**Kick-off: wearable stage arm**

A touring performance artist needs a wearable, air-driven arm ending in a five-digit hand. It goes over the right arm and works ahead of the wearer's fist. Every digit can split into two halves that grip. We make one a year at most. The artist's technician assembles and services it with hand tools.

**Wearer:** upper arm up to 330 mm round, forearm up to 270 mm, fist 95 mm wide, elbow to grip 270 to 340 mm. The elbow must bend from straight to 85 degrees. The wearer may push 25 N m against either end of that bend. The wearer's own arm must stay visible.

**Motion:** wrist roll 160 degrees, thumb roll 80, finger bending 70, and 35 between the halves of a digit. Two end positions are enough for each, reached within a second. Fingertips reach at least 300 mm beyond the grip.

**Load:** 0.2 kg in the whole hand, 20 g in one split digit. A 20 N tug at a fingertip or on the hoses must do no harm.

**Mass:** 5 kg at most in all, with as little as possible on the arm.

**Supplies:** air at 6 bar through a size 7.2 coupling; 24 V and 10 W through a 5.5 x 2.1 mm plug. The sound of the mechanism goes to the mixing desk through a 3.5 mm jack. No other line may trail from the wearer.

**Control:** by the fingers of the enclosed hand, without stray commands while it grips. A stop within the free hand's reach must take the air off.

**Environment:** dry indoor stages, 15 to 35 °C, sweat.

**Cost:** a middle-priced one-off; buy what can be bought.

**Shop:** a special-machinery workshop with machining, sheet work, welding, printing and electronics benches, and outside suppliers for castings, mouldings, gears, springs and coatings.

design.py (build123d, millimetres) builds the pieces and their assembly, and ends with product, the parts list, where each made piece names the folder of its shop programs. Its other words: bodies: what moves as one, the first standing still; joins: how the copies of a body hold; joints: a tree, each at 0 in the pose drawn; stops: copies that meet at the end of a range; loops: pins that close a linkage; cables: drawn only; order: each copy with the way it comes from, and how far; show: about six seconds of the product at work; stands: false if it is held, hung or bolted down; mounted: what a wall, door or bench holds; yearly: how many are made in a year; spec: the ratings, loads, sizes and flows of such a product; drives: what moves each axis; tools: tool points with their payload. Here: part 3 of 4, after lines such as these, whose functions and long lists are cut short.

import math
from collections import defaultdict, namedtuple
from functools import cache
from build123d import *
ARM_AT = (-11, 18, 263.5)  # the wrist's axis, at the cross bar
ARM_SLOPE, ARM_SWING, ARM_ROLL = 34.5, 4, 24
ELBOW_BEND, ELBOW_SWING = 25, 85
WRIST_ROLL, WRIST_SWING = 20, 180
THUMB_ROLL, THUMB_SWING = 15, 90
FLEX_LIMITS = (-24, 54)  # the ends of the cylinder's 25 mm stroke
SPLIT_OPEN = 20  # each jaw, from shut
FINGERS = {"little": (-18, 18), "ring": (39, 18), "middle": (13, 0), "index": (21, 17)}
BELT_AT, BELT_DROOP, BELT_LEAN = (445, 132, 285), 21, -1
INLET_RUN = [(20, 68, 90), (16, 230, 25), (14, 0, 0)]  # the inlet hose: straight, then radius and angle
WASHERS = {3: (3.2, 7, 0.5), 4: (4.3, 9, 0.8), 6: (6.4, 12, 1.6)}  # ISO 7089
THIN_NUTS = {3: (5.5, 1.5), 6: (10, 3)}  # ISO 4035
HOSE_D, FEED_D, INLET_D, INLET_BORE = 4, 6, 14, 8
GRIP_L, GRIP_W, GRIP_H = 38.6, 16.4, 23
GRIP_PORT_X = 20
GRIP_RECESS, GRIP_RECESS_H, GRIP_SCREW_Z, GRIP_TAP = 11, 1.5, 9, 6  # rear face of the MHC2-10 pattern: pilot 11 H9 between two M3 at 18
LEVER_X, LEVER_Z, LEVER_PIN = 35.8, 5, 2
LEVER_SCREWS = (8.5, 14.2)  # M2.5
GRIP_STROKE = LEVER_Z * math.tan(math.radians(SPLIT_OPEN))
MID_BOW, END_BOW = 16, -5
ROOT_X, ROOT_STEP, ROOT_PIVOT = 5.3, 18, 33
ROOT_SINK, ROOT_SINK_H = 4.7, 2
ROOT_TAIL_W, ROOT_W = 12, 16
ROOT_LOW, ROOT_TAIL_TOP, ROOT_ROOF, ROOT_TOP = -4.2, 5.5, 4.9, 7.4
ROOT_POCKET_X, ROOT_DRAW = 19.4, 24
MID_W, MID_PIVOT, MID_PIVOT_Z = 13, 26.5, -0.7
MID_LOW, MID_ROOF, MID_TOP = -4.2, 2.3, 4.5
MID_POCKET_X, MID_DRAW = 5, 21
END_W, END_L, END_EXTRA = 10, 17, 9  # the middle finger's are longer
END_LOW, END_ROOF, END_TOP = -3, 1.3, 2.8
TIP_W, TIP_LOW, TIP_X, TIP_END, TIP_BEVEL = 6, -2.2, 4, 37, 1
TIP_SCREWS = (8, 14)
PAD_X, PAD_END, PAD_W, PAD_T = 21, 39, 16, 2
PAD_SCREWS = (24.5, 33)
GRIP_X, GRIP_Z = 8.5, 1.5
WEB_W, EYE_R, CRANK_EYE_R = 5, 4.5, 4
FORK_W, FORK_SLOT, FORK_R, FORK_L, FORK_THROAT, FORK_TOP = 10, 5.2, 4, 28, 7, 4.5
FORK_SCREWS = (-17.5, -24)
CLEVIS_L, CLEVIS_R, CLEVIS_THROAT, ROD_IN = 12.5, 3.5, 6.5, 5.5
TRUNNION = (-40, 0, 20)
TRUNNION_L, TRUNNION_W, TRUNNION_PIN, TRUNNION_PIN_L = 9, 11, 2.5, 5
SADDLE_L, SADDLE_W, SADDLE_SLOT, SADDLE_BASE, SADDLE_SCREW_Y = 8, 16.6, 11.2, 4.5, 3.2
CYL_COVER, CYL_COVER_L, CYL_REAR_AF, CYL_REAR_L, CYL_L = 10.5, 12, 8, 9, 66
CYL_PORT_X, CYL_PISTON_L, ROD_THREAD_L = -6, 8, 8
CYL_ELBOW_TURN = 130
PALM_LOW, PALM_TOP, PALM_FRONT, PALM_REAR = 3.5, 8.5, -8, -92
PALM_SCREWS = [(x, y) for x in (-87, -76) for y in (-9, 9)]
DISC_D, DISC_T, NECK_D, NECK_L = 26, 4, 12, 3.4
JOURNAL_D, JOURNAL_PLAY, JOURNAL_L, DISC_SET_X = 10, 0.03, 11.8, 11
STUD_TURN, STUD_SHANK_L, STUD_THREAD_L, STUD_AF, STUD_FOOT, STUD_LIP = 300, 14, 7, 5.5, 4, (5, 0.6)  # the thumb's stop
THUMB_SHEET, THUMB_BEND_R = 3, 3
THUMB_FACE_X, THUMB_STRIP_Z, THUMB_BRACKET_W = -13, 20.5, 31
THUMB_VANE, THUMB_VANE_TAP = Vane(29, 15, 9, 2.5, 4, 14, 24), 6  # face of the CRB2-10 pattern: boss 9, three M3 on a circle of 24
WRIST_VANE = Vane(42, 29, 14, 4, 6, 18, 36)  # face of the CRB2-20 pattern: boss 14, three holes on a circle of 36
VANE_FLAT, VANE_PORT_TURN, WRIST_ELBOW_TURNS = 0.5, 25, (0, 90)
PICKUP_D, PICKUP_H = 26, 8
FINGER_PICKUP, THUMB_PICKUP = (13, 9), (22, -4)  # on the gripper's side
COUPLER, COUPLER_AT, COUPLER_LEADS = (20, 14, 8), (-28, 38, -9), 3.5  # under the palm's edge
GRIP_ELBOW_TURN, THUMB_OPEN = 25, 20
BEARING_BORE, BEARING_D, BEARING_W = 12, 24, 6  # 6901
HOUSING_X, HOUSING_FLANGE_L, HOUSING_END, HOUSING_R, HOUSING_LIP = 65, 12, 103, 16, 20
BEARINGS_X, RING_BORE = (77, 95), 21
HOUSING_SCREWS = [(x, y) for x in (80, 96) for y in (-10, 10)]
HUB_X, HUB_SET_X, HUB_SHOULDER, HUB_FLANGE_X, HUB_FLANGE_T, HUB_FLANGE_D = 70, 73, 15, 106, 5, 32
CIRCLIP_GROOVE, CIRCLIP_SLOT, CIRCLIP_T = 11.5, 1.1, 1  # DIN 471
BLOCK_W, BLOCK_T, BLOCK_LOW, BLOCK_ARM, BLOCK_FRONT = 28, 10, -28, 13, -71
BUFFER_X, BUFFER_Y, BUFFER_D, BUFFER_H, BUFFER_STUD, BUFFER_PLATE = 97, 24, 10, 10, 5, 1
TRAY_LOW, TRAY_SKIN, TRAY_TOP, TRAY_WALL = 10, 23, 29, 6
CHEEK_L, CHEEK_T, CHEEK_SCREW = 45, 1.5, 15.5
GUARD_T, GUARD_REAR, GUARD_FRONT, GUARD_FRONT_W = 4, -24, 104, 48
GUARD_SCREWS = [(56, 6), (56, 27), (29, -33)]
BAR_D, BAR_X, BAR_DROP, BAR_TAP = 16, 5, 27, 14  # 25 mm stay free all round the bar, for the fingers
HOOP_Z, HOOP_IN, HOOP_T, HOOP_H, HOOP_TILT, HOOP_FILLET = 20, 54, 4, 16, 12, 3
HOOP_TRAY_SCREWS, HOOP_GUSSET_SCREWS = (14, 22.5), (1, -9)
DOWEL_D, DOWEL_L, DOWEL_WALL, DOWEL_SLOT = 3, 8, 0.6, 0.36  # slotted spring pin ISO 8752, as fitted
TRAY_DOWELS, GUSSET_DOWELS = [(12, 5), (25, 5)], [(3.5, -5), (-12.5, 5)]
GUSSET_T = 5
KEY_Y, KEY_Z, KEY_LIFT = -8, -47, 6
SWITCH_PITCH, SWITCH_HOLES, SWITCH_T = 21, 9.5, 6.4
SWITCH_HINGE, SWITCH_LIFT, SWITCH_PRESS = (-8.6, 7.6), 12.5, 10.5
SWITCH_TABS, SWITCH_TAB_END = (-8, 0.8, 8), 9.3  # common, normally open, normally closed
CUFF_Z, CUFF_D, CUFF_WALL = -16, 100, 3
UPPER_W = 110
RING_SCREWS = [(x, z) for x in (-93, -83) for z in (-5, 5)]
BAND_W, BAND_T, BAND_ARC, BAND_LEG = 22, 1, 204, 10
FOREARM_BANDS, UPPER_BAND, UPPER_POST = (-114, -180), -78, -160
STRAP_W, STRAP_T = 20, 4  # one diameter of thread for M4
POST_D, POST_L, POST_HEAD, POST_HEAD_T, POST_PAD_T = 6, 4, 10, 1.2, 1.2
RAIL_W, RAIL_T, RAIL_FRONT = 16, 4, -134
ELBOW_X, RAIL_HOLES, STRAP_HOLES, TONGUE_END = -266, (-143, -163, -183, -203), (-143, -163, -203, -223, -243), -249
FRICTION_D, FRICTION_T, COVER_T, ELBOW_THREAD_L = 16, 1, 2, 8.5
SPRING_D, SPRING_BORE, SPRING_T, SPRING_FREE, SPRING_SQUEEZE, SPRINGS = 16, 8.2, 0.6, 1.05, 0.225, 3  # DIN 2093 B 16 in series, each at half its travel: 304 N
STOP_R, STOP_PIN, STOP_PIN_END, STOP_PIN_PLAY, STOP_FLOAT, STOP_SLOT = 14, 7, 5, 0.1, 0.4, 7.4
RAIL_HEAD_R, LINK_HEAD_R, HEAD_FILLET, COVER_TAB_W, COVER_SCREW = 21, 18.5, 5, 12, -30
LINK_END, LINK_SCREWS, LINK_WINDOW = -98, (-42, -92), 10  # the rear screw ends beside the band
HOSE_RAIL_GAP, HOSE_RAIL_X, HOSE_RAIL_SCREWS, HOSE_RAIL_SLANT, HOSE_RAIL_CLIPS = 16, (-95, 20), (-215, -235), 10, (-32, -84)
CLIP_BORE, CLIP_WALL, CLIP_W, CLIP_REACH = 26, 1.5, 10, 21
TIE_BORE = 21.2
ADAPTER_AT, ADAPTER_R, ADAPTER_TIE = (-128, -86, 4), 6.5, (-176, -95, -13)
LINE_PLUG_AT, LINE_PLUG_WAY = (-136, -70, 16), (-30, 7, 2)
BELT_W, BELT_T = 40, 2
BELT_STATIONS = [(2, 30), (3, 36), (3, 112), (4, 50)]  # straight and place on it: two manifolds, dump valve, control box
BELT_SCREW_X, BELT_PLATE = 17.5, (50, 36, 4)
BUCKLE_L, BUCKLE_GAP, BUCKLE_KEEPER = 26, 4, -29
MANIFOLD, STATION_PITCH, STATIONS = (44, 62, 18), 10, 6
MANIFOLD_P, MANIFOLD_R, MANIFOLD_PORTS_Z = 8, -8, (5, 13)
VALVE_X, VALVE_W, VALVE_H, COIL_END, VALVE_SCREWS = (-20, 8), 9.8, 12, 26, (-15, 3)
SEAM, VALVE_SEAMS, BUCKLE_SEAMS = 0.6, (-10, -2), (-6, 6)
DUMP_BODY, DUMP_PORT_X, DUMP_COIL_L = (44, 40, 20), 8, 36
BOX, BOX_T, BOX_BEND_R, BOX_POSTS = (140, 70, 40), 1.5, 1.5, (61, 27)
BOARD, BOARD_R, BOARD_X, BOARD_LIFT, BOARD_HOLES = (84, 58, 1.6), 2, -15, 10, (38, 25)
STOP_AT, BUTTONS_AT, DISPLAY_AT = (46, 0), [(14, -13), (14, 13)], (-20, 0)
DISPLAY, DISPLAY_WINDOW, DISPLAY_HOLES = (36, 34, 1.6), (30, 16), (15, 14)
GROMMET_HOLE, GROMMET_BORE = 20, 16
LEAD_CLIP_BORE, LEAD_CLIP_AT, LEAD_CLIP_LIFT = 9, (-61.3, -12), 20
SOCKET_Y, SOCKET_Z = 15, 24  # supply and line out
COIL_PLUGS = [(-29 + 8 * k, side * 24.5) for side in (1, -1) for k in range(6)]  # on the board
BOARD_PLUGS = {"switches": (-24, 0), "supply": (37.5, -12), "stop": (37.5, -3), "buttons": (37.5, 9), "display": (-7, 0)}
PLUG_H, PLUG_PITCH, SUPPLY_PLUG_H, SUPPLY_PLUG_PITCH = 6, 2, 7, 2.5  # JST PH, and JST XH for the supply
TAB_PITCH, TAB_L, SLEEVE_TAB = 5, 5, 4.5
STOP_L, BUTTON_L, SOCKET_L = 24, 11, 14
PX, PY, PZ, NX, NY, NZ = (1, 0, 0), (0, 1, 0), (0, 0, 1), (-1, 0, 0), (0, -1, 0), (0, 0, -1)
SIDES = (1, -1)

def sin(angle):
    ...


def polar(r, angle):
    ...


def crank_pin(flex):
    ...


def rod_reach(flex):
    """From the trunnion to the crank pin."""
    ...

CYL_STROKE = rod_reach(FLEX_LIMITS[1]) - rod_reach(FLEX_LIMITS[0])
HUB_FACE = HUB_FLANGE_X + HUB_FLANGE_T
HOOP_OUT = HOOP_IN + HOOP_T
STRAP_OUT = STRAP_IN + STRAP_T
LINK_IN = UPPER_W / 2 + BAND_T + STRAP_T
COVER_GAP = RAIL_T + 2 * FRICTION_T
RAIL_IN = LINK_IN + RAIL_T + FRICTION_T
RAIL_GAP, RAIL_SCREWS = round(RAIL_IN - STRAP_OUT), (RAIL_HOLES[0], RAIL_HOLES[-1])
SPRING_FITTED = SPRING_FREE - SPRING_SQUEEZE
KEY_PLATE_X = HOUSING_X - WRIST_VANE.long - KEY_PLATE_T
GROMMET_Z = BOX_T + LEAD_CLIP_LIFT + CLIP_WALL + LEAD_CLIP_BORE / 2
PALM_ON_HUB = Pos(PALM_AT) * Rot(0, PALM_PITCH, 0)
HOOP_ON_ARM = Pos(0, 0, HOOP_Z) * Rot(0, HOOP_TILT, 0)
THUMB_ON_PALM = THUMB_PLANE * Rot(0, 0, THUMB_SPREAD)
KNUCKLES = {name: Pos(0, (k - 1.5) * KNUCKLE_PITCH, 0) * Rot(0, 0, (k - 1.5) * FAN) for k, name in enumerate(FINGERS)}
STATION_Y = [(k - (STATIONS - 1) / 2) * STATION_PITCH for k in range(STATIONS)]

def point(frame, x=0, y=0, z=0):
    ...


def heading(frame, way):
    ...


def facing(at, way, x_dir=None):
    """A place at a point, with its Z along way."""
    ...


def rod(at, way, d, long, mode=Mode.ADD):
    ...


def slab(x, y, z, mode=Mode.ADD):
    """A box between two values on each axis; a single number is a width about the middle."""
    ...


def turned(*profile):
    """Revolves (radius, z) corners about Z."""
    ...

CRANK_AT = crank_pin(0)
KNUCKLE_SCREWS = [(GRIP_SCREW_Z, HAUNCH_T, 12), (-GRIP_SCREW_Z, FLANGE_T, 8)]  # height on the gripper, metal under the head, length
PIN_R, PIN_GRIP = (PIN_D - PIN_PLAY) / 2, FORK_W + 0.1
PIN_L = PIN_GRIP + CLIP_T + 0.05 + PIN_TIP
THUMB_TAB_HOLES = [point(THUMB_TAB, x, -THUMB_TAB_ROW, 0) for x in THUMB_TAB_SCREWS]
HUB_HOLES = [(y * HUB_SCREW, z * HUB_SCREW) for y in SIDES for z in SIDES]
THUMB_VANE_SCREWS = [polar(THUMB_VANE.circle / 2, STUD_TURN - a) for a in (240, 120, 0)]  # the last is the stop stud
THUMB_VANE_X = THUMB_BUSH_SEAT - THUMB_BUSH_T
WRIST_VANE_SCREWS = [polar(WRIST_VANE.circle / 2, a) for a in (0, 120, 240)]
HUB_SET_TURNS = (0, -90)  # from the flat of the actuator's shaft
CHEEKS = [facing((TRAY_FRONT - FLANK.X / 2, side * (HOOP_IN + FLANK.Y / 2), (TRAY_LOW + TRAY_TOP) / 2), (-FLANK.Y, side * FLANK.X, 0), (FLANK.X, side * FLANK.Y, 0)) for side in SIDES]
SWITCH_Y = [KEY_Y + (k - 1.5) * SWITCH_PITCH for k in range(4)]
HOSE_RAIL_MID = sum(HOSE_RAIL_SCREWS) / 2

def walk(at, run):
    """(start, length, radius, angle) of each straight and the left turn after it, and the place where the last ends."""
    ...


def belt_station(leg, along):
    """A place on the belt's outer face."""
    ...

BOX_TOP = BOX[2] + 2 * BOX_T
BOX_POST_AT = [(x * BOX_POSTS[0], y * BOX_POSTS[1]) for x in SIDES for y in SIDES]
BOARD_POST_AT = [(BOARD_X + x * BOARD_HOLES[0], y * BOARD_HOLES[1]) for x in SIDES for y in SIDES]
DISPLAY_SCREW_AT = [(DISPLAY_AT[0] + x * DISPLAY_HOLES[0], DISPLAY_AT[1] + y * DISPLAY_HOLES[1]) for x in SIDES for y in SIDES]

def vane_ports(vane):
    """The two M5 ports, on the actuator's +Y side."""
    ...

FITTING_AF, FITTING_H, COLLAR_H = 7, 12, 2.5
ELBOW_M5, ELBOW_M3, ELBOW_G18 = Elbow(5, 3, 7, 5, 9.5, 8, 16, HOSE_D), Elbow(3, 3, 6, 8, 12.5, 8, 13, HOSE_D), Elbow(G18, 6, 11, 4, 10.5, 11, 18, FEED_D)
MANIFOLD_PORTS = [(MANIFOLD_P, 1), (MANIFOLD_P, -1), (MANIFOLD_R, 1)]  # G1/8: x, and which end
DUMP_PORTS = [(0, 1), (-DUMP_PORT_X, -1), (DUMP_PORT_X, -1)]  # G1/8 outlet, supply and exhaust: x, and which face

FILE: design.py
def make_display():
    """The glass looks along +z; bosses with M2 threads hold it under the panel at z = 0."""
    with BuildPart() as display:
        slab(DISPLAY[0], DISPLAY[1], (-3 - DISPLAY[2], -3))
        slab(DISPLAY_WINDOW[0] + 3, DISPLAY_WINDOW[1] + 3, (-3, -0.3))
        for x, y in DISPLAY_SCREW_AT:
            at = (x - DISPLAY_AT[0], y - DISPLAY_AT[1], 0)
            rod(at, NZ, 4.5, 3)
            rod(at, NZ, 2, 3 + DISPLAY[2], Mode.SUBTRACT)
    return display.part


def make_grommet():
    r, bore = GROMMET_HOLE / 2, GROMMET_BORE / 2
    with BuildPart() as grommet:
        turned((bore, -BOX_T - 2), (r + 1, -BOX_T - 2), (r + 2, -BOX_T), (r, -BOX_T), (r, 0), (r + 2, 0), (r + 1, 2), (bore, 2))
    return grommet.part


def make_cable_tie(bore):
    r = bore / 2
    with BuildPart() as tie:
        with BuildSketch():
            Circle(r + 1)
            with Locations((r + 2, 0)):
                RectangleRounded(4, 4.5, 0.6)
            Circle(r, mode=Mode.SUBTRACT)
        extrude(amount=1.25, both=True)
    return tie.part


def make_adapter_tie():
    """Round the upper rail, the bundle and the microphone adapter; x and y are the arm's y and z."""
    with BuildPart() as tie:
        for grow, mode in ((1, Mode.ADD), (0, Mode.SUBTRACT)):
            with BuildSketch() as loop:
                with Locations(ADAPTER_TIE[1:]):
                    Circle(TIE_BORE / 2 + grow)
                with Locations(ADAPTER_AT[1:]):
                    Circle(ADAPTER_R + grow)
                with Locations((-RAIL_IN - RAIL_T / 2, CUFF_Z)):
                    RectangleRounded(RAIL_T + 2 * grow + 0.06, RAIL_W + 2 * grow + 0.06, grow + 0.05)
                make_hull()
            extrude(amount=1.25, both=True, mode=mode)
    return tie.part


def make_buckle():
    """A clamp buckle with a keeper; both ends of the webbing lie in it."""
    across = (-2, BELT_T + 2)
    with BuildPart() as buckle:
        slab(BUCKLE_L, across, BELT_W + 4)
        slab((BUCKLE_KEEPER - 1.5, BUCKLE_KEEPER + 1.5), across, BELT_W + 4)
        for side in SIDES:
            slab((BUCKLE_KEEPER, 0), across, (side * (BELT_W / 2 + 0.2), side * (BELT_W / 2 + 2)))
            slab((side * BUCKLE_GAP / 2, side * 2 * BUCKLE_L), (0, BELT_T), BELT_W + 0.4, Mode.SUBTRACT)
        for x in BUCKLE_SEAMS:
            for face in across:
                slab((x - SEAM / 2, x + SEAM / 2), (face - SEAM, face + SEAM), BELT_W + 4, Mode.SUBTRACT)  # the edges of its clamp flap
    return buckle.part


# ================================================================ putting it together
places, bodies = defaultdict(list), {"forearm": []}
joins, joints, stops, loops, drives, order, main, fasteners = [], [], [], [], [], [], [], {}
air_ports, mic_leads = {}, {}  # name: body, and the place where the hose or lead leaves along z
STANDARDS = {"Cap": "ISO4762", "Button": "ISO7380", "Sunk": "ISO10642", "Pan": "ISO7045", "Set": "ISO4026"}
HERE = Pos()
# Screws go in with medium thread locker, except those that bear on acrylic, which it would craze


def put(name, place, body):
    places[name].append(place)
    bodies.setdefault(body, []).append(f"{name}-{len(places[name])}")
    return bodies[body][-1]


def unit(steps, frame, way, *parts, travel=30):
    """One step: (piece, body, place in the frame) of each copy. They come from the frame's direction way."""
    copies = [put(name, frame * place, body) for name, body, place in parts]
    steps.append({"put": copies, "from": heading(frame, way), "travel": travel} if steps else {"put": copies})
    return copies


def fit(steps, body, name, frame, way=PZ, *spots, travel=30):
    return unit(steps, frame, way, *[(name, body, spot) for spot in spots or [HERE]], travel=travel)[0]


def stack(steps, body, name, frame, way, *spots, travel=15):
    """Round pieces that go on along their own axis."""
    return fit(steps, body, name, frame, way, *[facing(at, way) for at in spots], travel=travel)


def screw(steps, body, kind, d, long, frame, way, *spots):
    name = f"{kind} screw M{d}x{long}"
    fasteners[name] = {"bought": f"{STANDARDS[kind]} M{d}x{long}", "finish": "stainless steel"}
    return stack(steps, body, name, frame, way, *spots, travel=long + 2)


def washered(steps, body, kind, d, long, frame, way, *spots):
    stack(steps, body, f"Washer M{d}", frame, way, *spots)
    screw(steps, body, kind, d, long, frame, way, *[Vector(at) + WASHERS[d][2] * Vector(way) for at in spots])


def bring(steps, name, built, frame, way, travel=40):
    """What was built aside goes on as one."""
    order.append({"group": name, "steps": built})
    steps.append({"put": ["@" + name], "from": heading(frame, way), "travel": travel} if steps else {"put": ["@" + name]})


def detour(steps, frame, *moves):
    """The last step takes these straight moves, from its place outward."""
    steps[-1] = {"put": steps[-1]["put"], "path": [heading(frame, move) for move in moves]}


def joint(name, kind, on, moves, frame, axis, span, **words):
    joints.append({"name": name, "type": kind, "on": on, "moves": moves, "at": point(frame), "axis": heading(frame, axis), "range": list(span), **words})


def stroke(name, on, moves, frame, out, whole, between, bottoms=True):
    """A piston that stands out so far on its whole stroke; it meets its case at the outer end, and at the inner one if it bottoms."""
    joint(name, "slide", on, moves, frame, PX, (-out, whole - out))
    stops.extend({"joint": name, "at": end, "between": between} for end in ((-out, whole - out) if bottoms else (whole - out,)))


def elbow_fitting(steps, body, size, port):
    name, shape = {"M3": ("Gripper elbow", ELBOW_M3), "M5": ("Elbow", ELBOW_M5), "wrist": ("Wrist elbow", ELBOW_M5), "G1/8": ("Feed elbow", ELBOW_G18)}[size]
    joins.append([*unit(steps, port, PZ, (f"{name} stud", body, HERE), (f"{name} body", body, HERE), travel=10), "press"])  # one bought fitting; its body swivels on the stud
    return body, port * facing((shape.reach, 0, shape.high), PX)


def straight_fitting(steps, body, name, collar, port):
    unit(steps, port, PZ, (name, body, HERE), (collar, body, HERE), travel=10)
    return body, port * Pos(0, 0, FITTING_H + COLLAR_H)


def build_jaw(steps, body, lever, side, extra):
    """The seats fix the bow. 20 N on the pad pulls each back screw with under 150 N; from the other side it presses the seats home. Returns the pad."""
    jaw, channel = [], "jaw" if side > 0 else "inner jaw"
    middle = lever * Pos(ROOT_PIVOT, 0, 0) * Rot(0, side * MID_BOW, 0)
    end = middle * Pos(MID_PIVOT, 0, MID_PIVOT_Z) * Rot(0, side * END_BOW, 0)
    tip = end * Pos(extra, 0, 0)
    fit(jaw, body, (f"long {channel} end" if extra else f"{channel} end").capitalize(), end)
    fit(jaw, body, "Tip bar", tip, NZ)
    screw(jaw, body, "Cap", 2, 5, tip, PZ, *[(x, 0, END_TOP) for x in TIP_SCREWS])
    pad = fit(jaw, body, "Tip pad", tip, NZ, Pos(0, 0, TIP_LOW - PAD_T))
    screw(jaw, body, "Sunk", 2, 5, tip, NZ, *[(x, 0, TIP_LOW - PAD_T) for x in PAD_SCREWS])
    for name, frame, pivot, wide, back, d, long in ((f"{channel} middle".capitalize(), middle, end, MID_W, (MID_DRAW, 0, MID_TOP), 2, 6), ("Jaw root", lever, middle, ROOT_W, (ROOT_DRAW, 0, ROOT_TOP), 2.5, 8)):
        fit(jaw, body, name, frame)
        screw(jaw, body, "Cap", d, long, frame, PZ, back)
        for y in SIDES:
            screw(jaw, body, "Pan", 2, 5, pivot, (0, y, 0), (0, y * wide / 2, 0))
    bring(steps, body, jaw, lever, PZ)
    screw(steps, body, "Cap", 2.5, 5, lever, PZ, *[(x, 0, ROOT_TAIL_TOP - ROOT_SINK_H) for x in LEVER_SCREWS])
    return pad


def build_gripper(steps, name, frame, opening, port_side=HERE, extra=0):
    """A gripper with both its jaws: the piston's cross pin swings the two levers alike."""
    piston, out = f"{name} piston", LEVER_Z * math.tan(math.radians(opening))
    jaws, pads = [f"{name} outer jaw", f"{name} inner jaw"], []
    levers = [Rot(turn, 0, 0) * Pos(LEVER_X, 0, LEVER_Z) * Rot(0, -opening, 0) for turn in (0, 180)]
    case, plunger, *_ = unit(steps, frame, PX, ("Gripper body", name, port_side), ("Gripper piston", piston, Pos(out, 0, 0)), *[("Gripper lever", jaw, lever) for jaw, lever in zip(jaws, levers)])
    for axis, jaw, lever, side in zip((f"{name} split", f"{name} counter split"), jaws, levers, SIDES):
        pads.append(build_jaw(steps, jaw, frame * lever, side, extra))
        joint(axis, "hinge", name, jaw, frame * lever, NY, (-opening, SPLIT_OPEN - opening))
        loops.append({"type": "slot", "between": [jaw, piston], "at": point(frame, LEVER_X + out), "axis": heading(frame, PY), "along": heading(frame * lever, PZ)})
    stroke(f"{name} piston", name, piston, frame, out, GRIP_STROKE, [plunger, case], bottoms=False)
    stops.append({"joint": f"{name} split", "at": -opening, "between": pads})
    drives.append({"joint": f"{name} split", "by": [case, plunger], "rated": 0.08, "peak": 0.09, "speed": 200})
    return case


def pin(steps, body, frame):
    """From the thumb's side, with its clip."""
    seat = frame * facing((0, FORK_W / 2, 0), NY, PZ)
    fit(steps, body, "Pivot pin", seat, NZ, travel=PIN_L + 1)
    fit(steps, body, "E-clip", seat, NX, Pos(0, 0, PIN_GRIP + 0.02), travel=6)


def stick_on(steps, body, name, case, place):
    joins.append([fit(steps, body, name, place), case, "glue"])  # by its adhesive pad
    mic_leads[name] = body, place * facing((PICKUP_D / 2, 0, PICKUP_H / 2), PX)

def build_finger(steps, name, knuckle, flex, opening):
    finger, link, digit = knuckle * Rot(0, flex, 0), [], []
    gripper = finger * Pos(GRIP_X, 0, GRIP_Z)
    case = build_gripper(digit, name, gripper, opening, extra=END_EXTRA * (name == "middle"))
    lug = fit(link, name, "Knuckle", finger)
    for x, z in ((0, 0), (CRANK_AT.X, CRANK_AT.Z)):
        joins.append([stack(link, name, "Pivot bush", finger, PY, (x, -WEB_W / 2, z)), lug, "press"])
    bring(digit, f"{name} knuckle", link, finger, NX)
    for z, thick, long in KNUCKLE_SCREWS:
        screw(digit, name, "Cap", 3, long, gripper, NX, (-thick, 0, z))
    air_ports[f"{name} split"] = elbow_fitting(digit, name, "M3", gripper * Pos(GRIP_PORT_X, 0, -GRIP_H / 2) * Rot(180, 0, 180 + GRIP_ELBOW_TURN))
    fit(digit, "hand", "Knuckle fork", knuckle, NX)
    pin(digit, "hand", knuckle * Rot(0, 180, 0))
    if name == "little":
        stick_on(digit, name, "Finger pickup", case, gripper * facing((FINGER_PICKUP[0], -GRIP_W / 2, FINGER_PICKUP[1]), NY, NX))
    bring(steps, name, digit, knuckle, PX)
    screw(steps, "hand", "Cap", 2.5, 10, knuckle, PZ, *[(x, 0, PALM_TOP) for x in FORK_SCREWS])

    barrel, rod_body, drive = f"{name} cylinder", f"{name} rod", []
    line, reach = crank_pin(flex) - Vector(TRUNNION), rod_reach(flex)
    saddle = knuckle * Pos(TRUNNION)
    swivel = saddle * Rot(0, -math.degrees(math.atan2(line.Z, line.X)), 0)
    nose, out = swivel * Pos(-TRUNNION_L / 2, 0, 0), reach - rod_reach(FLEX_LIMITS[0])
    tube, piston = unit(drive, nose, NX, ("Cylinder body", barrel, HERE), ("Cylinder rod", rod_body, Pos(out, 0, 0)))
    fit(drive, barrel, "Trunnion", swivel, PX, travel=60)
    stack(drive, barrel, "Washer M6", swivel, PX, (TRUNNION_L / 2, 0, 0), travel=60)
    stack(drive, barrel, "Thin nut M6", swivel, PX, (TRUNNION_L / 2 + WASHERS[6][2], 0, 0), travel=60)
    stack(drive, rod_body, "Thin nut M3", swivel, PX, (reach - CLEVIS_L - THIN_NUTS[3][1], 0, 0))
    fit(drive, rod_body, "Rod clevis", swivel, PX, Pos(reach, 0, 0))
    seat = fit(drive, "hand", "Saddle", saddle, NZ)
    for side in SIDES:
        joins.append([stack(drive, "hand", "Trunnion pin", saddle, (0, side, 0), (0, side * (SADDLE_W / 2 - TRUNNION_PIN_L), 0)), seat, "press"])
    air_ports[f"{name} bend"] = straight_fitting(drive, barrel, "Fitting M5", "Fitting collar", nose * facing((-CYL_L, 0, 0), NX, PY))
    bring(steps, barrel, drive, knuckle, PZ)
    screw(steps, "hand", "Cap", 2.5, 8, knuckle, NZ, *[(TRUNNION[0], side * SADDLE_SCREW_Y, PALM_LOW) for side in SIDES])
    pin(steps, rod_body, swivel * Pos(reach, 0, 0) * Rot(0, 180, 0))

    joint(f"{name} flexion", "hinge", "hand", name, knuckle, PY, [limit - flex for limit in FLEX_LIMITS])
    joint(f"{name} trunnion", "hinge", "hand", barrel, saddle, PY, (-10, 10))  # it only follows the rod, through 9 of these degrees
    stroke(f"{name} rod", barrel, rod_body, swivel, out, CYL_STROKE, [piston, tube])
    loops.append({"between": [rod_body, name], "at": point(swivel, reach), "axis": heading(knuckle, PY)})
    drives.append({"joint": f"{name} flexion", "by": [tube, piston], "rated": 0.16, "peak": 0.33, "speed": 300})  # 12.7 N pulling on 13 mm; 17 N pushing on 20 mm
    return nose * Pos(CYL_PORT_X, 0, CYL_COVER / 2 + 1) * Rot(0, 0, CYL_ELBOW_TURN)


def build_thumb(steps, palm):
    """The disc meets the stop sleeve 45 degrees before the vane meets its own stop. The roll's 0.0003 J presses it in 0.3 mm, with 27 N; 20 N on an open pad gives 80 N there, 90 MPa in the stud, and nothing on the shaft's flat."""
    thumb, digit, base = palm * THUMB_ON_PALM, [], []
    gripper, face = thumb * Rot(-90, 0, 0), thumb * Pos(THUMB_VANE_X, 0, 0)
    case = build_gripper(digit, "thumb", gripper, THUMB_OPEN, port_side=Rot(180, 0, 0))
    disc = fit(digit, "thumb", "Thumb disc", gripper, NX, facing((0, 0, 0), PX, PY))
    screw(digit, "thumb", "Cap", 3, 8, gripper, NX, *[(-DISC_T, 0, side * GRIP_SCREW_Z) for side in SIDES])
    air_ports["thumb split"] = straight_fitting(digit, "thumb", "Fitting M3", "Fitting M3 collar", gripper * facing((GRIP_PORT_X, 0, GRIP_H / 2), PZ, PX))
    stick_on(digit, "thumb", "Thumb pickup", case, gripper * facing((THUMB_PICKUP[0], GRIP_W / 2, THUMB_PICKUP[1]), PY, NZ))
    fit(base, "hand", "Thumb bracket", thumb)
    fit(base, "hand", "Thumb bush", thumb, NX, facing((0, 0, 0), PX, NZ), travel=15)
    vane = unit(base, face, NX, ("Thumb actuator", "hand", HERE), ("Thumb shaft", "thumb", HERE), travel=15)
    *screws, stop = [(THUMB_FACE_X, y, z) for y, z in THUMB_VANE_SCREWS]
    screw(base, "hand", "Cap", 3, STUD_SHANK_L, thumb, PX, *screws)
    stack(base, "hand", "Stop stud", thumb, PX, stop, travel=STUD_SHANK_L + 2)
    rubber = stack(base, "hand", "Stop sleeve", thumb * Pos(STUD_FOOT, 0, 0), PX, stop)
    for way, port in zip(("in", "out"), vane_ports(THUMB_VANE)):
        air_ports[f"thumb {way}"] = straight_fitting(base, "hand", "Thumb fitting", "Grey collar", face * port)
    bring(base, "thumb", digit, thumb, PX)
    screw(base, "thumb", "Set", 3, 3, thumb, NZ, (-DISC_SET_X, 0, VANE_FLAT - THUMB_VANE.shaft / 2 - 3))
    bring(steps, "thumb drive", base, palm, NZ)
    screw(steps, "hand", "Cap", 3, 8, palm, NZ, *[(x, y, z - THUMB_SHEET) for x, y, z in THUMB_TAB_HOLES])
    span = (-THUMB_ROLL, THUMB_SWING - THUMB_ROLL)
    joint("thumb roll", "hinge", "hand", "thumb", thumb, PX, span)
    stops.extend({"joint": "thumb roll", "at": end, "between": [disc, rubber]} for end in span)
    drives.append({"joint": "thumb roll", "by": vane, "rated": 0.12, "peak": 0.14, "speed": 240})


def build_keys(steps, arm):
    plate = arm * facing((KEY_PLATE_X, 0, 0), PX, PY)
    fit(steps, "forearm", "Key plate", plate)
    for k, y in enumerate(SWITCH_Y, 1):
        seat = arm * facing((KEY_PLATE_X - KEY_LIFT, y, KEY_Z), NX, NY)
        stack(steps, "forearm", "Switch spacer", seat, PZ, *[(side * SWITCH_HOLES / 2, 0, -KEY_LIFT) for side in SIDES])
        unit(steps, seat, PZ, ("Switch case", "forearm", HERE), ("Switch lever", f"key {k}", HERE))
        screw(steps, "forearm", "Pan", 2, 16, seat, PZ, *[(side * SWITCH_HOLES / 2, 0, SWITCH_T) for side in SIDES])
        joint(f"key {k}", "hinge", "forearm", f"key {k}", seat * Pos(*SWITCH_HINGE, SWITCH_T / 2), NZ, (0, SWITCH_PRESS), holds_by="hand")


def build_wrist(steps, arm, hand):
    housing = fit(steps, "forearm", "Wrist housing", arm)
    rings = []
    for x in reversed(BEARINGS_X):
        rings.append(unit(steps, arm, NX, ("Bearing inner", "hand", facing((x, 0, 0), PX)), ("Bearing outer", "forearm", facing((x, 0, 0), PX)), travel=45)[0])
        if len(rings) == 1:
            fit(steps, "forearm", "Bearing spacer", arm, NX, facing((BEARINGS_X[0] + BEARING_W, 0, 0), PX), travel=45)
            fit(steps, "hand", "Inner spacer", arm, NX, facing((BEARINGS_X[0] + BEARING_W, 0, 0), PX), travel=45)
    hub = fit(steps, "hand", "Wrist hub", hand, PX, facing((0, 0, 0), PX, NZ), travel=45)
    joins.extend([ring, hub, "press"] for ring in rings)
    joins.append([fit(steps, "hand", "Circlip", hand, NX, facing((BEARINGS_X[0] - CIRCLIP_T, 0, 0), PX, PY)), hub, "snap"])
    fit(steps, "forearm", "Pilot ring", hand, NX, facing((HOUSING_X, 0, 0), PX, NZ))
    face = arm * Pos(HOUSING_X, 0, 0) * Rot(180, 0, 0)
    vane = unit(steps, arm, NX, ("Wrist actuator", "forearm", arm.inverse() * face), ("Wrist shaft", "hand", Pos(HOUSING_X, 0, 0) * Rot(WRIST_ROLL, 0, 0)))
    keys = []
    build_keys(keys, arm)
    bring(steps, "keys", keys, arm, NX)
    screw(steps, "forearm", "Sunk", 3, 40, arm, NX, *[(KEY_PLATE_X, y, z) for y, z in WRIST_VANE_SCREWS])
    for turn, flat in zip(HUB_SET_TURNS, (VANE_FLAT, 0.01)):
        screw(steps, "hand", "Set", 4, 4, hand * Rot(turn, 0, 0), NZ, (HUB_SET_X, 0, flat - WRIST_VANE.shaft / 2 - 4))
    for way, port, turn in zip(("in", "out"), vane_ports(WRIST_VANE), WRIST_ELBOW_TURNS):
        air_ports[f"wrist {way}"] = elbow_fitting(steps, "forearm", "wrist", face * port * Rot(0, 0, -turn))
    fit(steps, "hand", "Palm block", hand, PX)
    screw(steps, "hand", "Cap", 3, 14, hand, PX, *[(HUB_FACE + BLOCK_T, y, z) for y, z in HUB_HOLES])
    joint("wrist", "hinge", "forearm", "hand", arm * Pos(HUB_FACE, 0, 0), PX, (-WRIST_SWING / 2 - WRIST_ROLL, WRIST_SWING / 2 - WRIST_ROLL))
    drives.append({"joint": "wrist", "by": vane, "rated": 0.7, "peak": 0.8, "speed": 240})


def build_hand(steps, arm):
    hand = arm * Rot(WRIST_ROLL, 0, 0)
    palm = hand * PALM_ON_HUB
    build_wrist(steps, arm, hand)
    fit(steps, "hand", "Palm", palm)
    screw(steps, "hand", "Sunk", 3, 12, palm, PZ, *[(x, y, PALM_TOP) for x, y in PALM_SCREWS])
    ports = {name: build_finger(steps, name, palm * KNUCKLES[name], *pose) for name, pose in FINGERS.items()}
    for name, port in ports.items():
        air_ports[f"{name} lift"] = elbow_fitting(steps, f"{name} cylinder", "M5", port)
    build_thumb(steps, palm)


def beside(side, inner, thick):
    """Where a flat piece lies on the arm's side, inner from its axis."""
    return facing((0, inner + thick if side > 0 else -inner, 0), NY, PX)


def build_cuff(steps, body, frame, wide, names, bands, packed=()):
    """Each post's barrel bottoms on the band or on a large washer, so that its screw clamps only metal; the acrylic feels just the soft pad under the head, about 1 MPa."""
    cuff, band, strap = names
    fit(steps, body, cuff, frame)
    fit(steps, body, band, frame, PX, *[Pos(x, 0, 0) for x in bands[-1:]], travel=180)
    for x in bands[:-1]:
        fit(steps, body, band, frame, PX, Pos(x, 0, 0), travel=60)
    seat = math.sqrt(wide**2 - POST_D**2) / 2
    for side in SIDES:
        out, posts = (0, side, 0), (*bands, *packed)
        heads = [facing((x, side * ((seat if x in bands else wide / 2) - POST_L), 0), out) for x in posts]
        for name in ("Post pad", "Binding post"):
            fit(steps, body, name, frame, (0, -side, 0), *heads)
            detour(steps, frame, (0, -side * 10, 0), (200, 0, 0))
        for x in packed:
            stack(steps, body, "Large washer M4", frame, out, (x, side * wide / 2, 0))
        fit(steps, body, strap, frame, out, beside(side, wide / 2 + BAND_T, STRAP_T))
        washered(steps, body, "Button", 4, 10, frame, out, *[(x, side * (wide / 2 + BAND_T + STRAP_T), 0) for x in posts])


def build_upper_arm(steps, upper):
    build_cuff(steps, "upper arm", upper, UPPER_W, ("Upper cuff", "Upper band", "Upper strap"), (UPPER_BAND,), (UPPER_POST,))
    for side in SIDES:
        out = (0, side, 0)
        fit(steps, "upper arm", "Elbow link", upper, out, facing((0, side * LINK_IN, 0), out, PX))
        screw(steps, "upper arm", "Sunk", 4, 8, upper, out, *[(x, side * (LINK_IN + RAIL_T), 0) for x in LINK_SCREWS])


def build_elbow(steps, cuff):
    """On each pivot, from the arm outward: link, disc, rail, disc, cover, springs. 304 N a side gives 1.5 N m, and still 1.2 after 0.1 mm of wear; the upper cuff's weight asks 0.45.
    25 N m at a stop puts 890 N on each pin: 75 MPa in the pin, 55 in the cover's hole, and twice that if one side takes all.
    In the longest setting a rail's two screws stand 20 mm apart and take 625 N each, against 1100 of friction."""
    pivot, upper_arm = cuff * Pos(ELBOW_X, 0, 0), []
    upper = pivot * Rot(0, ELBOW_BEND, 0)
    build_upper_arm(upper_arm, upper)
    bring(steps, "upper arm", upper_arm, cuff, NX)
    span = (-ELBOW_BEND, ELBOW_SWING - ELBOW_BEND)
    for side in SIDES:
        out, link, cover = (0, side, 0), LINK_IN + RAIL_T, LINK_IN + RAIL_T + COVER_GAP
        fit(steps, "upper arm", "Elbow pivot", pivot, (0, -side, 0), facing((0, side * LINK_IN, 0), out))
        detour(steps, pivot, (0, -side * 28, 0), (0, 0, -80))
        disc = stack(steps, "forearm", "Friction disc", pivot, out, (0, side * link, 0), travel=22)
        stack(steps, "forearm", "Rail spacer", cuff, out, *[(x, side * STRAP_OUT, 0) for x in RAIL_SCREWS])
        rail = fit(steps, "forearm", "Rail", cuff, out, beside(side, RAIL_IN, RAIL_T))
        screw(steps, "forearm", "Button", 5, 18, cuff, out, *[(x, side * (RAIL_IN + RAIL_T), 0) for x in RAIL_SCREWS])
        stop = stack(steps, "upper arm", "Stop pin", upper, out, (-STOP_R, side * link, 0))
        stack(steps, "forearm", "Friction disc", pivot, out, (0, side * (RAIL_IN + RAIL_T), 0))
        stack(steps, "upper arm", f"Spacer {COVER_GAP}", upper, out, (COVER_SCREW, side * link, 0))
        fit(steps, "upper arm", "Elbow cover", upper, out, beside(side, cover, COVER_T))
        for k in range(SPRINGS):
            fit(steps, "upper arm", "Disc spring", pivot, out, facing((0, side * (cover + COVER_T + (k + k % 2) * SPRING_FITTED), 0), (0, side * (-1) ** k, 0)), travel=15)
        stack(steps, "upper arm", "Lock nut M5", pivot, out, (0, side * (cover + COVER_T + SPRINGS * SPRING_FITTED), 0))
        washered(steps, "upper arm", "Button", 4, 12, upper, out, (COVER_SCREW, side * (cover + COVER_T), 0))
        stops.extend({"joint": "elbow", "at": end, "between": [stop, rail]} for end in span)
    joint("elbow", "hinge", "forearm", "upper arm", pivot, PY, span, holds_by=[disc, "Elbow link-2"])


def build_hose_rail(steps, cuff):
    y = RAIL_IN + RAIL_T
    stack(steps, "forearm", "Spacer 16", cuff, NY, *[(x, -y, 0) for x in HOSE_RAIL_SCREWS])
    rail = cuff * Pos(HOSE_RAIL_MID, 0, 0) * beside(-1, y + HOSE_RAIL_GAP, STRAP_T) * Rot(0, 0, HOSE_RAIL_SLANT)
    fit(steps, "forearm", "Hose rail", rail)
    screw(steps, "forearm", "Button", 4, 25, cuff, NY, (HOSE_RAIL_SCREWS[0], -y - HOSE_RAIL_GAP - STRAP_T, 0))
    stack(steps, "forearm", "Thumb screw", cuff, NY, (HOSE_RAIL_SCREWS[1], -y - HOSE_RAIL_GAP - STRAP_T, 0), travel=29)
    fit(steps, "forearm", "Hose clip", rail, PZ, *[Pos(x, 0, STRAP_T) * Rot(0, 0, 180) for x in HOSE_RAIL_CLIPS])
    washered(steps, "forearm", "Button", 4, 8, rail, PZ, *[(x, 0, STRAP_T + 2 * CLIP_WALL) for x in HOSE_RAIL_CLIPS])


def build_hoop(steps, arm):
    """Two slotted spring pins a side take the hand's moment at each joint: 330 N on each with 20 N more at the fingertips, of the 3100 that one bears.
    They spring into drilled holes (3 H12) that are 0.1 out of line, and grip without play. They go in before the screws are tightened, and a punch drives them on out."""
    hoop = arm * HOOP_ON_ARM
    frame = fit(steps, "forearm", "Hoop", hoop)
    fit(steps, "forearm", "Cross bar", hoop, NZ, Pos(BAR_X, 0, -BAR_DROP))
    fit(steps, "forearm", "Wrist bracket", arm, PX)
    for cheek in CHEEKS:
        fit(steps, "forearm", "Cheek", arm * cheek)
        screw(steps, "forearm", "Cap", 3, 5, arm * cheek, PZ, *[(side * CHEEK_SCREW, 0, CHEEK_T) for side in SIDES])
    for side in SIDES:
        out = (0, side, 0)
        for spots, inner in ((GUSSET_DOWELS, HOOP_IN), (TRAY_DOWELS, HOOP_OUT - DOWEL_L)):
            joins.extend([fit(steps, "forearm", "Frame dowel", hoop, out, facing((u, side * inner, w), out, PZ), travel=15), frame, "press"] for u, w in spots)
        washered(steps, "forearm", "Cap", 4, 10, hoop, out, *[(u, side * (HOOP_OUT + GUSSET_T), 0) for u in HOOP_GUSSET_SCREWS])
        screw(steps, "forearm", "Button", 4, 10, hoop, out, *[(u, side * HOOP_OUT, 0) for u in HOOP_TRAY_SCREWS])
        screw(steps, "forearm", "Button", 5, 16, hoop, out, (BAR_X, side * HOOP_OUT, -BAR_DROP))


def build_buffers(steps, arm):
    """The drive presses each in by 0.9 mm; the loaded hand's 0.025 J takes it to 2.3 mm and 90 N, while the vane is still 40 degrees from its own stop."""
    for side in SIDES:
        stud, rubber = unit(steps, arm * facing((BUFFER_X, side * BUFFER_Y, TRAY_SKIN), NZ), PZ, ("Buffer stud", "forearm", HERE), ("Buffer rubber", "forearm", HERE), travel=BUFFER_STUD + 2)
        stops.append({"joint": "wrist", "at": side * WRIST_SWING / 2 - WRIST_ROLL, "between": ["Palm block-1", rubber]})


def build_arm(steps, arm):
    cuff, hand = arm * Pos(0, 0, CUFF_Z), []
    build_cuff(steps, "forearm", cuff, CUFF_D, ("Forearm cuff", "Band", "Forearm strap"), FOREARM_BANDS)
    build_elbow(steps, cuff)
    build_hose_rail(steps, cuff)
    fit(steps, "forearm", "Front ring", cuff, PX)
    for side in SIDES:
        fit(steps, "forearm", "Gusset", arm, (0, side, 0), beside(side, HOOP_OUT, GUSSET_T))
        screw(steps, "forearm", "Button", 4, 12, cuff, (0, side, 0), *[(x, side * (HOOP_OUT + GUSSET_T), z) for x, z in RING_SCREWS])
    build_hoop(steps, arm)
    build_hand(hand, arm)
    bring(steps, "hand", hand, arm, PX)
    detour(steps, arm, (0, 0, -10), (100, 0, 0))
    screw(steps, "forearm", "Sunk", 4, 12, arm, PZ, *[(x, y, TRAY_TOP) for x, y in HOUSING_SCREWS])
    build_buffers(steps, arm)
    fit(steps, "forearm", "Guard", arm, (-0.5, 0, 0.9), Pos(0, 0, TRAY_TOP))
    washered(steps, "forearm", "Cap", 4, 10, arm, PZ, *[(x, y, TRAY_TOP + GUARD_T) for x, y in GUARD_SCREWS])
    adapter = fit(steps, "forearm", "Mic adapter", arm, NY, facing(ADAPTER_AT, NX, (0, *polar(1, 160))))
    tie = put("Adapter tie", arm * facing((ADAPTER_TIE[0], 0, 0), PX, PY), "forearm")
    steps.append({"put": [tie], "in_place": "tied"})
    joins.extend([tie, held, "tie"] for held in (adapter, "Rail-2"))
    fit(steps, "hand", "Pickup coupler", arm * Rot(WRIST_ROLL, 0, 0) * PALM_ON_HUB, PY, Pos(COUPLER_AT))  # it hangs in its leads
    fit(steps, "forearm", "Line plug", arm, PZ, facing(LINE_PLUG_AT, LINE_PLUG_WAY))  # it hangs in its lead


def strap_on(steps, seat, kind, long, high, fasten=screw):
    """Two screws through a unit and the webbing into a plate."""
    fit(steps, "forearm", "Belt plate", seat, NZ, Pos(0, 0, -BELT_T - BELT_PLATE[2]), travel=10)
    fasten(steps, "forearm", kind, 3, long, seat, PZ, *[(side * BELT_SCREW_X, 0, high) for side in SIDES])


def belt_port(seat, x, end, body):
    return seat * facing((x, end * body[1] / 2, body[2] / 2), (0, end, 0), PX)


feed_ports, coil_leads = {}, []


def build_manifold(steps, seat, valve, count):
    fit(steps, "forearm", f"{valve} manifold", seat)
    strap_on(steps, seat, "Cap", 20, MANIFOLD[2] - 3.2)
    for k, y in enumerate(STATION_Y):
        pad = seat * Pos(0, y, MANIFOLD[2])
        if k < count:
            unit(steps, pad, PZ, *[(f"{valve} {part}", "forearm", HERE) for part in ("valve", "coil", "lamp")])
            coil_leads.append(pad * facing((COIL_END + 2, 0, VALVE_H + 1.5), PX))
        else:
            fit(steps, "forearm", "Blanking plate", pad)
        screw(steps, "forearm", "Pan", 2, 16 if k < count else 8, pad, PZ, *[(x, 0, VALVE_H if k < count else 4) for x in VALVE_SCREWS])
    top, low, vent = (belt_port(seat, x, end, MANIFOLD) for x, end in MANIFOLD_PORTS)
    fit(steps, "forearm", "Silencer", vent, travel=10)
    feed_ports[f"{valve} low"] = elbow_fitting(steps, "forearm", "G1/8", low * Rot(0, 0, 0 if count == STATIONS else 180))
    if count == STATIONS:
        fit(steps, "forearm", "Port plug", top, travel=10)
    else:
        feed_ports[f"{valve} top"] = elbow_fitting(steps, "forearm", "G1/8", top)


def build_dump_valve(steps, seat):
    unit(steps, seat, PZ, ("Dump valve", "forearm", HERE), ("Dump coil", "forearm", HERE))
    strap_on(steps, seat, "Cap", 25, DUMP_BODY[2])
    outlet, supply, vent = (belt_port(seat, x, face, DUMP_BODY) for x, face in DUMP_PORTS)
    feed_ports["dump"] = elbow_fitting(steps, "forearm", "G1/8", outlet * Rot(0, 0, 180))
    fit(steps, "forearm", "Silencer", vent, travel=10)
    tail = fit(steps, "forearm", "Hose tail", supply, travel=10)
    start = supply * facing((0, 0, 5), NY, PZ)
    inlet = []
    hose = fit(inlet, "forearm", "Inlet hose", start)
    clamp = fit(inlet, "forearm", "Ear clamp", start, NX, facing((10, 0, 0), PX, PZ), travel=16)
    bring(steps, "inlet", inlet, start, PX, 22)
    plug = fit(steps, "forearm", "Air plug", walk(start, INLET_RUN)[1], PX, facing((-10, 0, 0), PX), travel=16)
    joins.extend(([hose, tail, "crimp"], [clamp, hose, "clamp"], [plug, hose, "crimp"]))
    coil_leads.append(seat * facing((DUMP_BODY[0] / 2 + DUMP_COIL_L, 0, DUMP_BODY[2] / 2), PX))


def build_box(steps, box):
    base, panel = [], []
    fit(base, "forearm", "Box base", box)
    for name, spots in (("Standoff 10", BOARD_POST_AT), ("Standoff 20", [LEAD_CLIP_AT]), ("Standoff 40", BOX_POST_AT)):
        stack(base, "forearm", name, box, PZ, *[(x, y, BOX_T) for x, y in spots])
        screw(base, "forearm", "Button", 3, 6, box, NZ, *[(x, y, 0) for x, y in spots])
    for name, side in (("Power socket", -1), ("Line socket", 1)):
        wall = box * facing((BOX[0] / 2, side * SOCKET_Y, SOCKET_Z), PX, PY)
        fit(base, "forearm", name, wall)
        fit(base, "forearm", "Panel nut M12", wall, NZ, facing((0, 0, -BOX_T), NZ, PY), travel=20)
    fit(base, "forearm", "Grommet", box * facing((-BOX[0] / 2, 0, GROMMET_Z), NX), travel=10)
    bring(steps, "box", base, box, PZ)
    strap_on(steps, box, "Button", 8, BOX_T, washered)
    fit(steps, "forearm", "Controller board", box, PZ, Pos(BOARD_X, 0, BOX_T + BOARD_LIFT), travel=40)
    screw(steps, "forearm", "Button", 3, 6, box, PZ, *[(x, y, BOX_T + BOARD_LIFT + BOARD[2]) for x, y in BOARD_POST_AT])
    clip = box * Pos(*LEAD_CLIP_AT, BOX_T + LEAD_CLIP_LIFT)
    fit(steps, "forearm", "Lead clip", clip)
    washered(steps, "forearm", "Button", 3, 8, clip, PZ, (0, 0, 2 * CLIP_WALL))
    top = box * Pos(0, 0, BOX_TOP)
    fit(panel, "forearm", "Box cover", box)
    unit(panel, top * Pos(STOP_AT), PZ, ("Stop body", "forearm", Rot(0, 0, 90)), ("Stop head", "forearm", HERE), travel=35)
    stack(panel, "forearm", "Panel nut M16", top, NZ, (*STOP_AT, -BOX_T), travel=35)
    fit(panel, "forearm", "Push button", top, PZ, *[Pos(at) * Rot(0, 0, 90) for at in BUTTONS_AT])
    stack(panel, "forearm", "Panel nut M12", top, NZ, *[(*at, -BOX_T) for at in BUTTONS_AT], travel=20)
    fit(panel, "forearm", "Display", top, NZ, Pos(*DISPLAY_AT, -BOX_T))
    screw(panel, "forearm", "Pan", 2, 5, top, PZ, *[(x, y, 0) for x, y in DISPLAY_SCREW_AT])
    bring(steps, "panel", panel, box, PZ, 50)
    screw(steps, "forearm", "Button", 3, 6, top, PZ, *[(x, y, 0) for x, y in BOX_POST_AT])


def build_belt(steps, belt):
    # It is cut to the wearer, and both ends are clamped in the buckle, which is drawn shut
    joins.append([fit(steps, "forearm", "Buckle", belt), fit(steps, "forearm", "Belt", belt), "clamp"])
    steps[-1] = {"put": steps[-1]["put"], "in_place": "threaded"}
    build_manifold(steps, VALVES_1, "Double", STATIONS)
    build_manifold(steps, VALVES_2, "Single", STATIONS - 1)
    build_dump_valve(steps, DUMP_SEAT)
    build_box(steps, BOX_SEAT)


ARM = Pos(ARM_AT) * Rot(0, 0, -ARM_SWING) * Rot(0, -ARM_SLOPE, 0) * facing((0, 0, 0), NY, NX) * Rot(ARM_ROLL, 0, 0)
PALM = ARM * Rot(WRIST_ROLL, 0, 0) * PALM_ON_HUB
BELT = Pos(BELT_AT) * Rot(0, BELT_LEAN, 0) * Rot(BELT_DROOP, 0, 0)
VALVES_1, VALVES_2, DUMP_SEAT, BOX_SEAT = (BELT * belt_station(*station) for station in BELT_STATIONS)
waist = []
build_arm(main, ARM)
build_belt(waist, BELT)
bring(main, "belt", waist, HERE, PX, 100)

# ================================================================ hoses and leads
CREAM, BLACK = "#e9e2c0 plastic", "black rubber"
LEAD_D, MIC_D, WIRE_D, SHEATH_D, CORES_D = 1.8, 2.2, 1, 3.4, 2.6
cables = []


def via(frame, body, *spots, way=None):
    return [(body, Vector(point(frame, *at)), way and Vector(heading(frame, way))) for at in spots]


def on_arm(*spots, way=None):
    return via(ARM, "forearm", *spots, way=way)


def on_hand(*spots):
    """Where a line lies in the hand's keeping; still in the arm's frame."""
    return via(ARM, "hand", *spots)


def in_air(*spots):
    return via(HERE, "forearm", *spots)


def on_belt(*spots):
    return via(VALVES_2, "forearm", *spots)


def in_box(*spots, way=None):
    return via(BOX_SEAT, "forearm", *spots, way=way)


def mouth(port, way=1, depth=2):
    """A line's end, pushed so deep into its fitting."""
    body, at = port
    return body, Vector(point(at, 0, 0, -depth)), way * Vector(heading(at, PZ))


def tangent(stations, k):
    body, at, way = stations[k]
    if way is None:
        back, on = at - stations[max(k - 1, 0)][1], stations[min(k + 1, len(stations) - 1)][1] - at
        way = back * on.length**2 + on * back.length**2 if back.length * on.length else back + on
    return way.normalized()


def line(d, finish, *stations):
    """A smooth line through (body, point, direction or None)."""
    cables.append({"d": d, "finish": finish, "through": [[body, tuple(at), tuple(tangent(stations, k))] for k, (body, at, way) in enumerate(stations)]})


# The bundle: outside the wearer's fist, up the arm's upper side
BUNDLE = [
    *on_arm((40, -60, -26), way=(-1, -0.8, 0.1)), *on_arm((-12, -76, -21), (-65, -80, -16), (-120, -85, -14), ADAPTER_TIE),
    *[via(clip, "forearm", (0, CLIP_REACH, CLIP_BORE / 2 + CLIP_WALL), way=PX)[0] for clip in places["Hose clip"]],
    *in_air((258, 96, 524), (362, 112, 549), (445, 112, 539), (520, 108, 500), (640, 70, 405), (735, -20, 290), (705, -125, 222)),
    *on_belt((200, 24, 48))]
SPREAD = {7: 1.15, 8: 1.3, 9: 2, 10: 2.8, 11: 2.4, 12: 1.6, 13: 1.2, 14: 1.1}  # it opens where no tie holds it
TIES = (1, 2, 3)
ROW_X, ROW_COURSE = 42, (((44, -10), (0, -1, -0.3)), ((0, -25), NY))
HOSE_PITCH = HOSE_D + 0.1


def strand(row, column, first=0, last=None):
    """One place in the close-packed bundle, from station to station."""
    u, v, across, out = (column + row / 2) * HOSE_PITCH, row * HOSE_PITCH * sin(60), Vector(heading(ARM, PX)), []
    for k, (body, at, way) in enumerate(BUNDLE):
        way = tangent(BUNDLE, k)
        across = (across - way * across.dot(way)).normalized()
        out.append((body, at + (across * u + way.cross(across) * v) * SPREAD.get(k, 1), way))
    return out[first:last]


def in_row(k):
    """Side by side under the bracket's edge and the actuator."""
    return [on_arm((ROW_X + k * HOSE_PITCH, *at), way=way)[0] for at, way in ROW_COURSE]


def to_valve(seat, station, level):
    y = STATION_Y[station]
    port = mouth(("forearm", seat * facing((MANIFOLD[0] / 2 + 2, y, MANIFOLD_PORTS_Z[level]), PX)), -1)
    if seat is VALVES_2:
        return [*on_belt((125, 30 + 0.3 * y, 30 + station % 2 * 4), (62, 14 + 0.5 * y, 28.5)), port]
    row, z = station // 2 - 1, 40 + HOSE_PITCH * (2 * level + station % 2)
    return [*on_belt((110, 24 + row * HOSE_PITCH, z), (30, 4 + row * HOSE_PITCH, z + 3), (-22, 0.45 * y + 2, z - 5)), port]


# Each hose: its free loop at the wrist (40 mm or more to spare at the ends of wrist and finger travel), its place in the bundle and the station where it joins, and its valve
HOSES = {
    "little bend": (on_arm((70, -24, 63), (46, 14, 64), (48, 60, 44), (52, 73, 12)) + in_row(3), (1, -1, 0), (VALVES_1, 0, 0)),
    "ring bend": (on_arm((68, -16, 60), (38, 18, 58), (38, 66, 38), (52, 78, 8)) + in_row(4), (0, 0, 0), (VALVES_1, 1, 0)),
    "middle bend": (on_arm((70, -4, 60), (48, 30, 56), (54, 68, 36), (60, 74, 8)) + in_row(5), (-1, 0, 0), (VALVES_1, 2, 0)),
    "index bend": (on_arm((76, 8, 62), (60, 40, 54), (64, 72, 34), (66, 74, 8)) + in_row(6), (-2, 1, 0), (VALVES_1, 3, 0)),
    "little lift": (on_hand((152, 6, 67)) + on_arm((120, 56, 44), (88, 70, 10)) + in_row(10), (2, 0, 0), (VALVES_1, 0, 1)),
    "ring lift": (on_hand((154, 22, 66)) + on_arm((128, 64, 36), (90, 74, 4)) + in_row(9), (1, 0, 0), (VALVES_1, 1, 1)),
    "middle lift": (on_hand((152, 32, 65)) + on_arm((128, 72, 38), (90, 80, 2)) + in_row(8), (0, 1, 0), (VALVES_1, 2, 1)),
    "index lift": (on_hand((151, 44, 68)) + on_arm((128, 80, 40), (90, 86, 0)) + in_row(7), (-1, 1, 0), (VALVES_1, 3, 1)),
    "thumb in": (on_arm((104, 106, 18), (62, 114, 4), (48, 78, -4)) + in_row(2), (0, -1, 0), (VALVES_1, 4, 0)),
    "thumb out": (on_arm((104, 84, -28), (76, 112, -16), (48, 80, -9)) + in_row(1), (-1, -1, 0), (VALVES_1, 4, 1)),
    "thumb split": (on_arm((114, 132, -18), (72, 130, -24), (45, 84, -13)) + in_row(0), (-2, 0, 0), (VALVES_2, 4, 1)),
    "little split": (on_hand((206, -8, -30), (160, -10, -66)) + on_arm((108, -44, -94), (56, -66, -66)), (-2, 2, 1), (VALVES_2, 0, 1)),
    "ring split": (on_hand((184, 7, -10), (154, -4, -60)) + on_arm((108, -38, -96), (56, -61, -68)), (-1, 2, 1), (VALVES_2, 1, 1)),
    "middle split": (on_hand((194, 18, -12), (160, 4, -66)) + on_arm((110, -36, -104), (54, -61, -74)), (0, 2, 1), (VALVES_2, 2, 1)),
    "index split": (on_hand((192, 30, -6), (162, 10, -66)) + on_arm((112, -32, -110), (52, -57, -76)), (1, 1, 1), (VALVES_2, 3, 1)),
    "wrist in": (on_arm((85, -48, -13), way=NY) + on_arm((64, -68, -14), way=NX), (1, -2, 1), (VALVES_1, 5, 0)),
    "wrist out": (on_arm((42, -54, -18), way=(-0.75, -0.65, -0.1)), (2, -2, 1), (VALVES_1, 5, 1)),
}

for name, (loop, slot, valve) in HOSES.items():
    line(HOSE_D, CREAM, mouth(air_ports[name]), *loop, *strand(*slot), *to_valve(*valve))
for k in TIES:
    main.append({"put": [put("Cable tie", facing(BUNDLE[k][1], tangent(BUNDLE, k)), "forearm")], "in_place": "tied"})

# Air from the dump valve to both manifolds
line(FEED_D, CREAM, mouth(feed_ports["dump"]), mouth(feed_ports["Single top"], -1))
line(FEED_D, BLACK, mouth(feed_ports["Single low"]), mouth(feed_ports["Double low"], -1))


def inlet(r, angle):
    """Through the grommet and the clip behind it. Twelve coil leads lie round the switches' cable and the pickups' leads: 9.3 mm across, squeezed to 9."""
    y, z = polar(r, angle)
    return in_box((-BOX[0] / 2 - 12, 1.5 * y, GROMMET_Z + 1.5 * z), *[(LEAD_CLIP_AT[0] - side * CLIP_W / 2, y, GROMMET_Z + z) for side in SIDES], way=PX)


def board_plug(x, y, shift=0, high=PLUG_H):
    return in_box((BOARD_X + x, y + shift, BOX_T + BOARD_LIFT + BOARD[2] + high), way=NZ)[0]


# Valve coils: twin leads that sag along the belt
for k, (lead, (x, y)) in enumerate(zip(coil_leads, COIL_PLUGS)):
    side = math.copysign(1, y)
    if k < STATIONS:
        sag = [(-30, 0.5 * STATION_Y[k] - 26, 56), (50, -66 - 7 * (5 - k), 46), (160, -92 - 10 * (5 - k), 34), (250, -30 - 3 * (5 - k), 14)]
    else:
        sag = [(62, 0.6 * STATION_Y[k - STATIONS] - 10, 37), (165, -40 + 5 * (k - 10), 30), (245, -8 + 2 * (k - 10), 10)] if k < 11 else [(205, -4, 14), (250, 2, 2)]
    fan = [(-44, side * 8, 31), (BOARD_X + x + 1, side * 19, 30)] if x < -20 else [*([(-42, side * (10 + k % 6), 28 + k % 2 * 2)] if x > -10 else []), (BOARD_X + x - 7, side * 19, 30)]
    line(LEAD_D, BLACK, mouth(("forearm", lead)), *on_belt(*sag), *inlet((LEAD_CLIP_BORE - LEAD_D) / 2, 360 / len(COIL_PLUGS) * (k - 2.5)), *in_box(*fan), board_plug(x, y))

# Finger switches: two wires from each, into one cable
TAB_X, TAB_Z = KEY_PLATE_X - KEY_LIFT - SWITCH_T / 2, KEY_Z - SWITCH_TAB_END
SWITCH_CABLE, SWITCH_CABLE_WAY = (TAB_X - 8, -58, TAB_Z - 4), (-1, -0.2, 0.1)
for k, (y, tab) in enumerate((y, tab) for y in SWITCH_Y for tab in reversed(SWITCH_TABS[:2])):
    x, z = TAB_X + (k % 2 - 0.5) * WIRE_D, TAB_Z - 4 - k // 2 * WIRE_D
    run = on_arm((x, y - tab - 5, z), way=NY) + (on_arm((x, -48, z), way=NY) if y - tab > -35 else [])
    line(WIRE_D - 0.2, BLACK, *on_arm((TAB_X, y - tab, TAB_Z + 1), way=NZ), *run, *on_arm(SWITCH_CABLE, way=SWITCH_CABLE_WAY))
line(SHEATH_D, BLACK, *on_arm(SWITCH_CABLE, way=SWITCH_CABLE_WAY), *on_arm((-14, -61, -51), (-52, -67, -44), (-88, -76, -36)), *strand(0, -2, 3, -1), *on_belt((275, 4, 30)), *inlet(1, 270))
line(CORES_D, BLACK, inlet(1, 270)[-1], *in_box((-48, 0, 28), way=PX), *in_box((-41.6, 0, 25.4), way=(1, 0, -1)), board_plug(*BOARD_PLUGS["switches"]))  # its bare cores

# Pickups: to the clip-on adapter and, through the coupler, to the line plug, then beside the bundle to the line socket
ADAPTER, LINE_PLUG = (places[name][0] for name in ("Mic adapter", "Line plug"))
line(MIC_D, BLACK, mouth(mic_leads["Finger pickup"]), *on_hand((192, -44, -14), (150, -36, -62)), *on_arm((104, -50, -50), (78, -56, -4), (42, -78, 5), (-4, -88, 0), (-44, -83, 2), (-63, -102, 6), (-95, -104, 7)), mouth(("forearm", ADAPTER * Rot(180, 0, 0)), -1, 1))
COUPLER_IN, COUPLER_OUT = (("hand", places["Pickup coupler"][0] * facing((0, side * COUPLER_LEADS, 0), PX)) for side in SIDES)
line(MIC_D, BLACK, mouth(mic_leads["Thumb pickup"]), *via(PALM, "hand", (-17, 35, -41), (-8, 44, -22)), mouth(COUPLER_IN, -1))
line(WIRE_D, "tin", mouth(COUPLER_IN, -1), *via(places["Pickup coupler"][0], "hand", (-2 - COUPLER_LEADS, 0, 0), way=NY), mouth(COUPLER_OUT))  # its contacts
line(MIC_D, BLACK, mouth(COUPLER_OUT), *via(PALM, "hand", (-16, 33, -20), way=NZ), *via(PALM, "hand", (-34, 24, -38)), *on_hand((140, 20, -40)), *on_arm((106, -18, -62), (74, -44, -40), (48, -62, -8), (8, -81, -4), (-50, -79, -2), (-104, -75, 10)), mouth(("forearm", LINE_PLUG * Rot(180, 0, 0)), -1, 1))
for side, rear, stray in ((1, ADAPTER * Pos(0, 0, 55), on_arm((-222, -93, 2), (-300, -112, -20)) + in_air((330, 118, 562), (440, 122, 600), (530, 115, 588), (670, 75, 455))),
                          (-1, LINE_PLUG * Pos(0, 0, 34), on_arm((-212, -68, 17), (-262, -94, -2), (-330, -104, -34)) + in_air((350, 124, 560), (430, 122, 590), (530, 115, 562), (660, 72, 435)))):
    stripped, tabs = in_box((38, SOCKET_Y + side * TAB_PITCH / 2, SOCKET_Z), way=PX), BOX[0] / 2 - SOCKET_L - TAB_L + 1
    line(MIC_D, BLACK, mouth(("forearm", rear), depth=1), *stray, *strand(-1, 2 + side / 3 + 1.4, 12, -1), *on_belt((280, 10 + 3 * side, 26)), *inlet(1.7, 90 - 40 * side), *in_box((-10, 6 + side * 1.5, 25)), *stripped)
    line(WIRE_D, CREAM, *stripped, *in_box((tabs, SOCKET_Y + side * TAB_PITCH / 2, SOCKET_Z), way=PX))  # its core
    line(WIRE_D - 0.2, "tin", *stripped, *in_box((tabs, SOCKET_Y + side / 2, SOCKET_Z - SLEEVE_TAB), way=PX))  # its screen
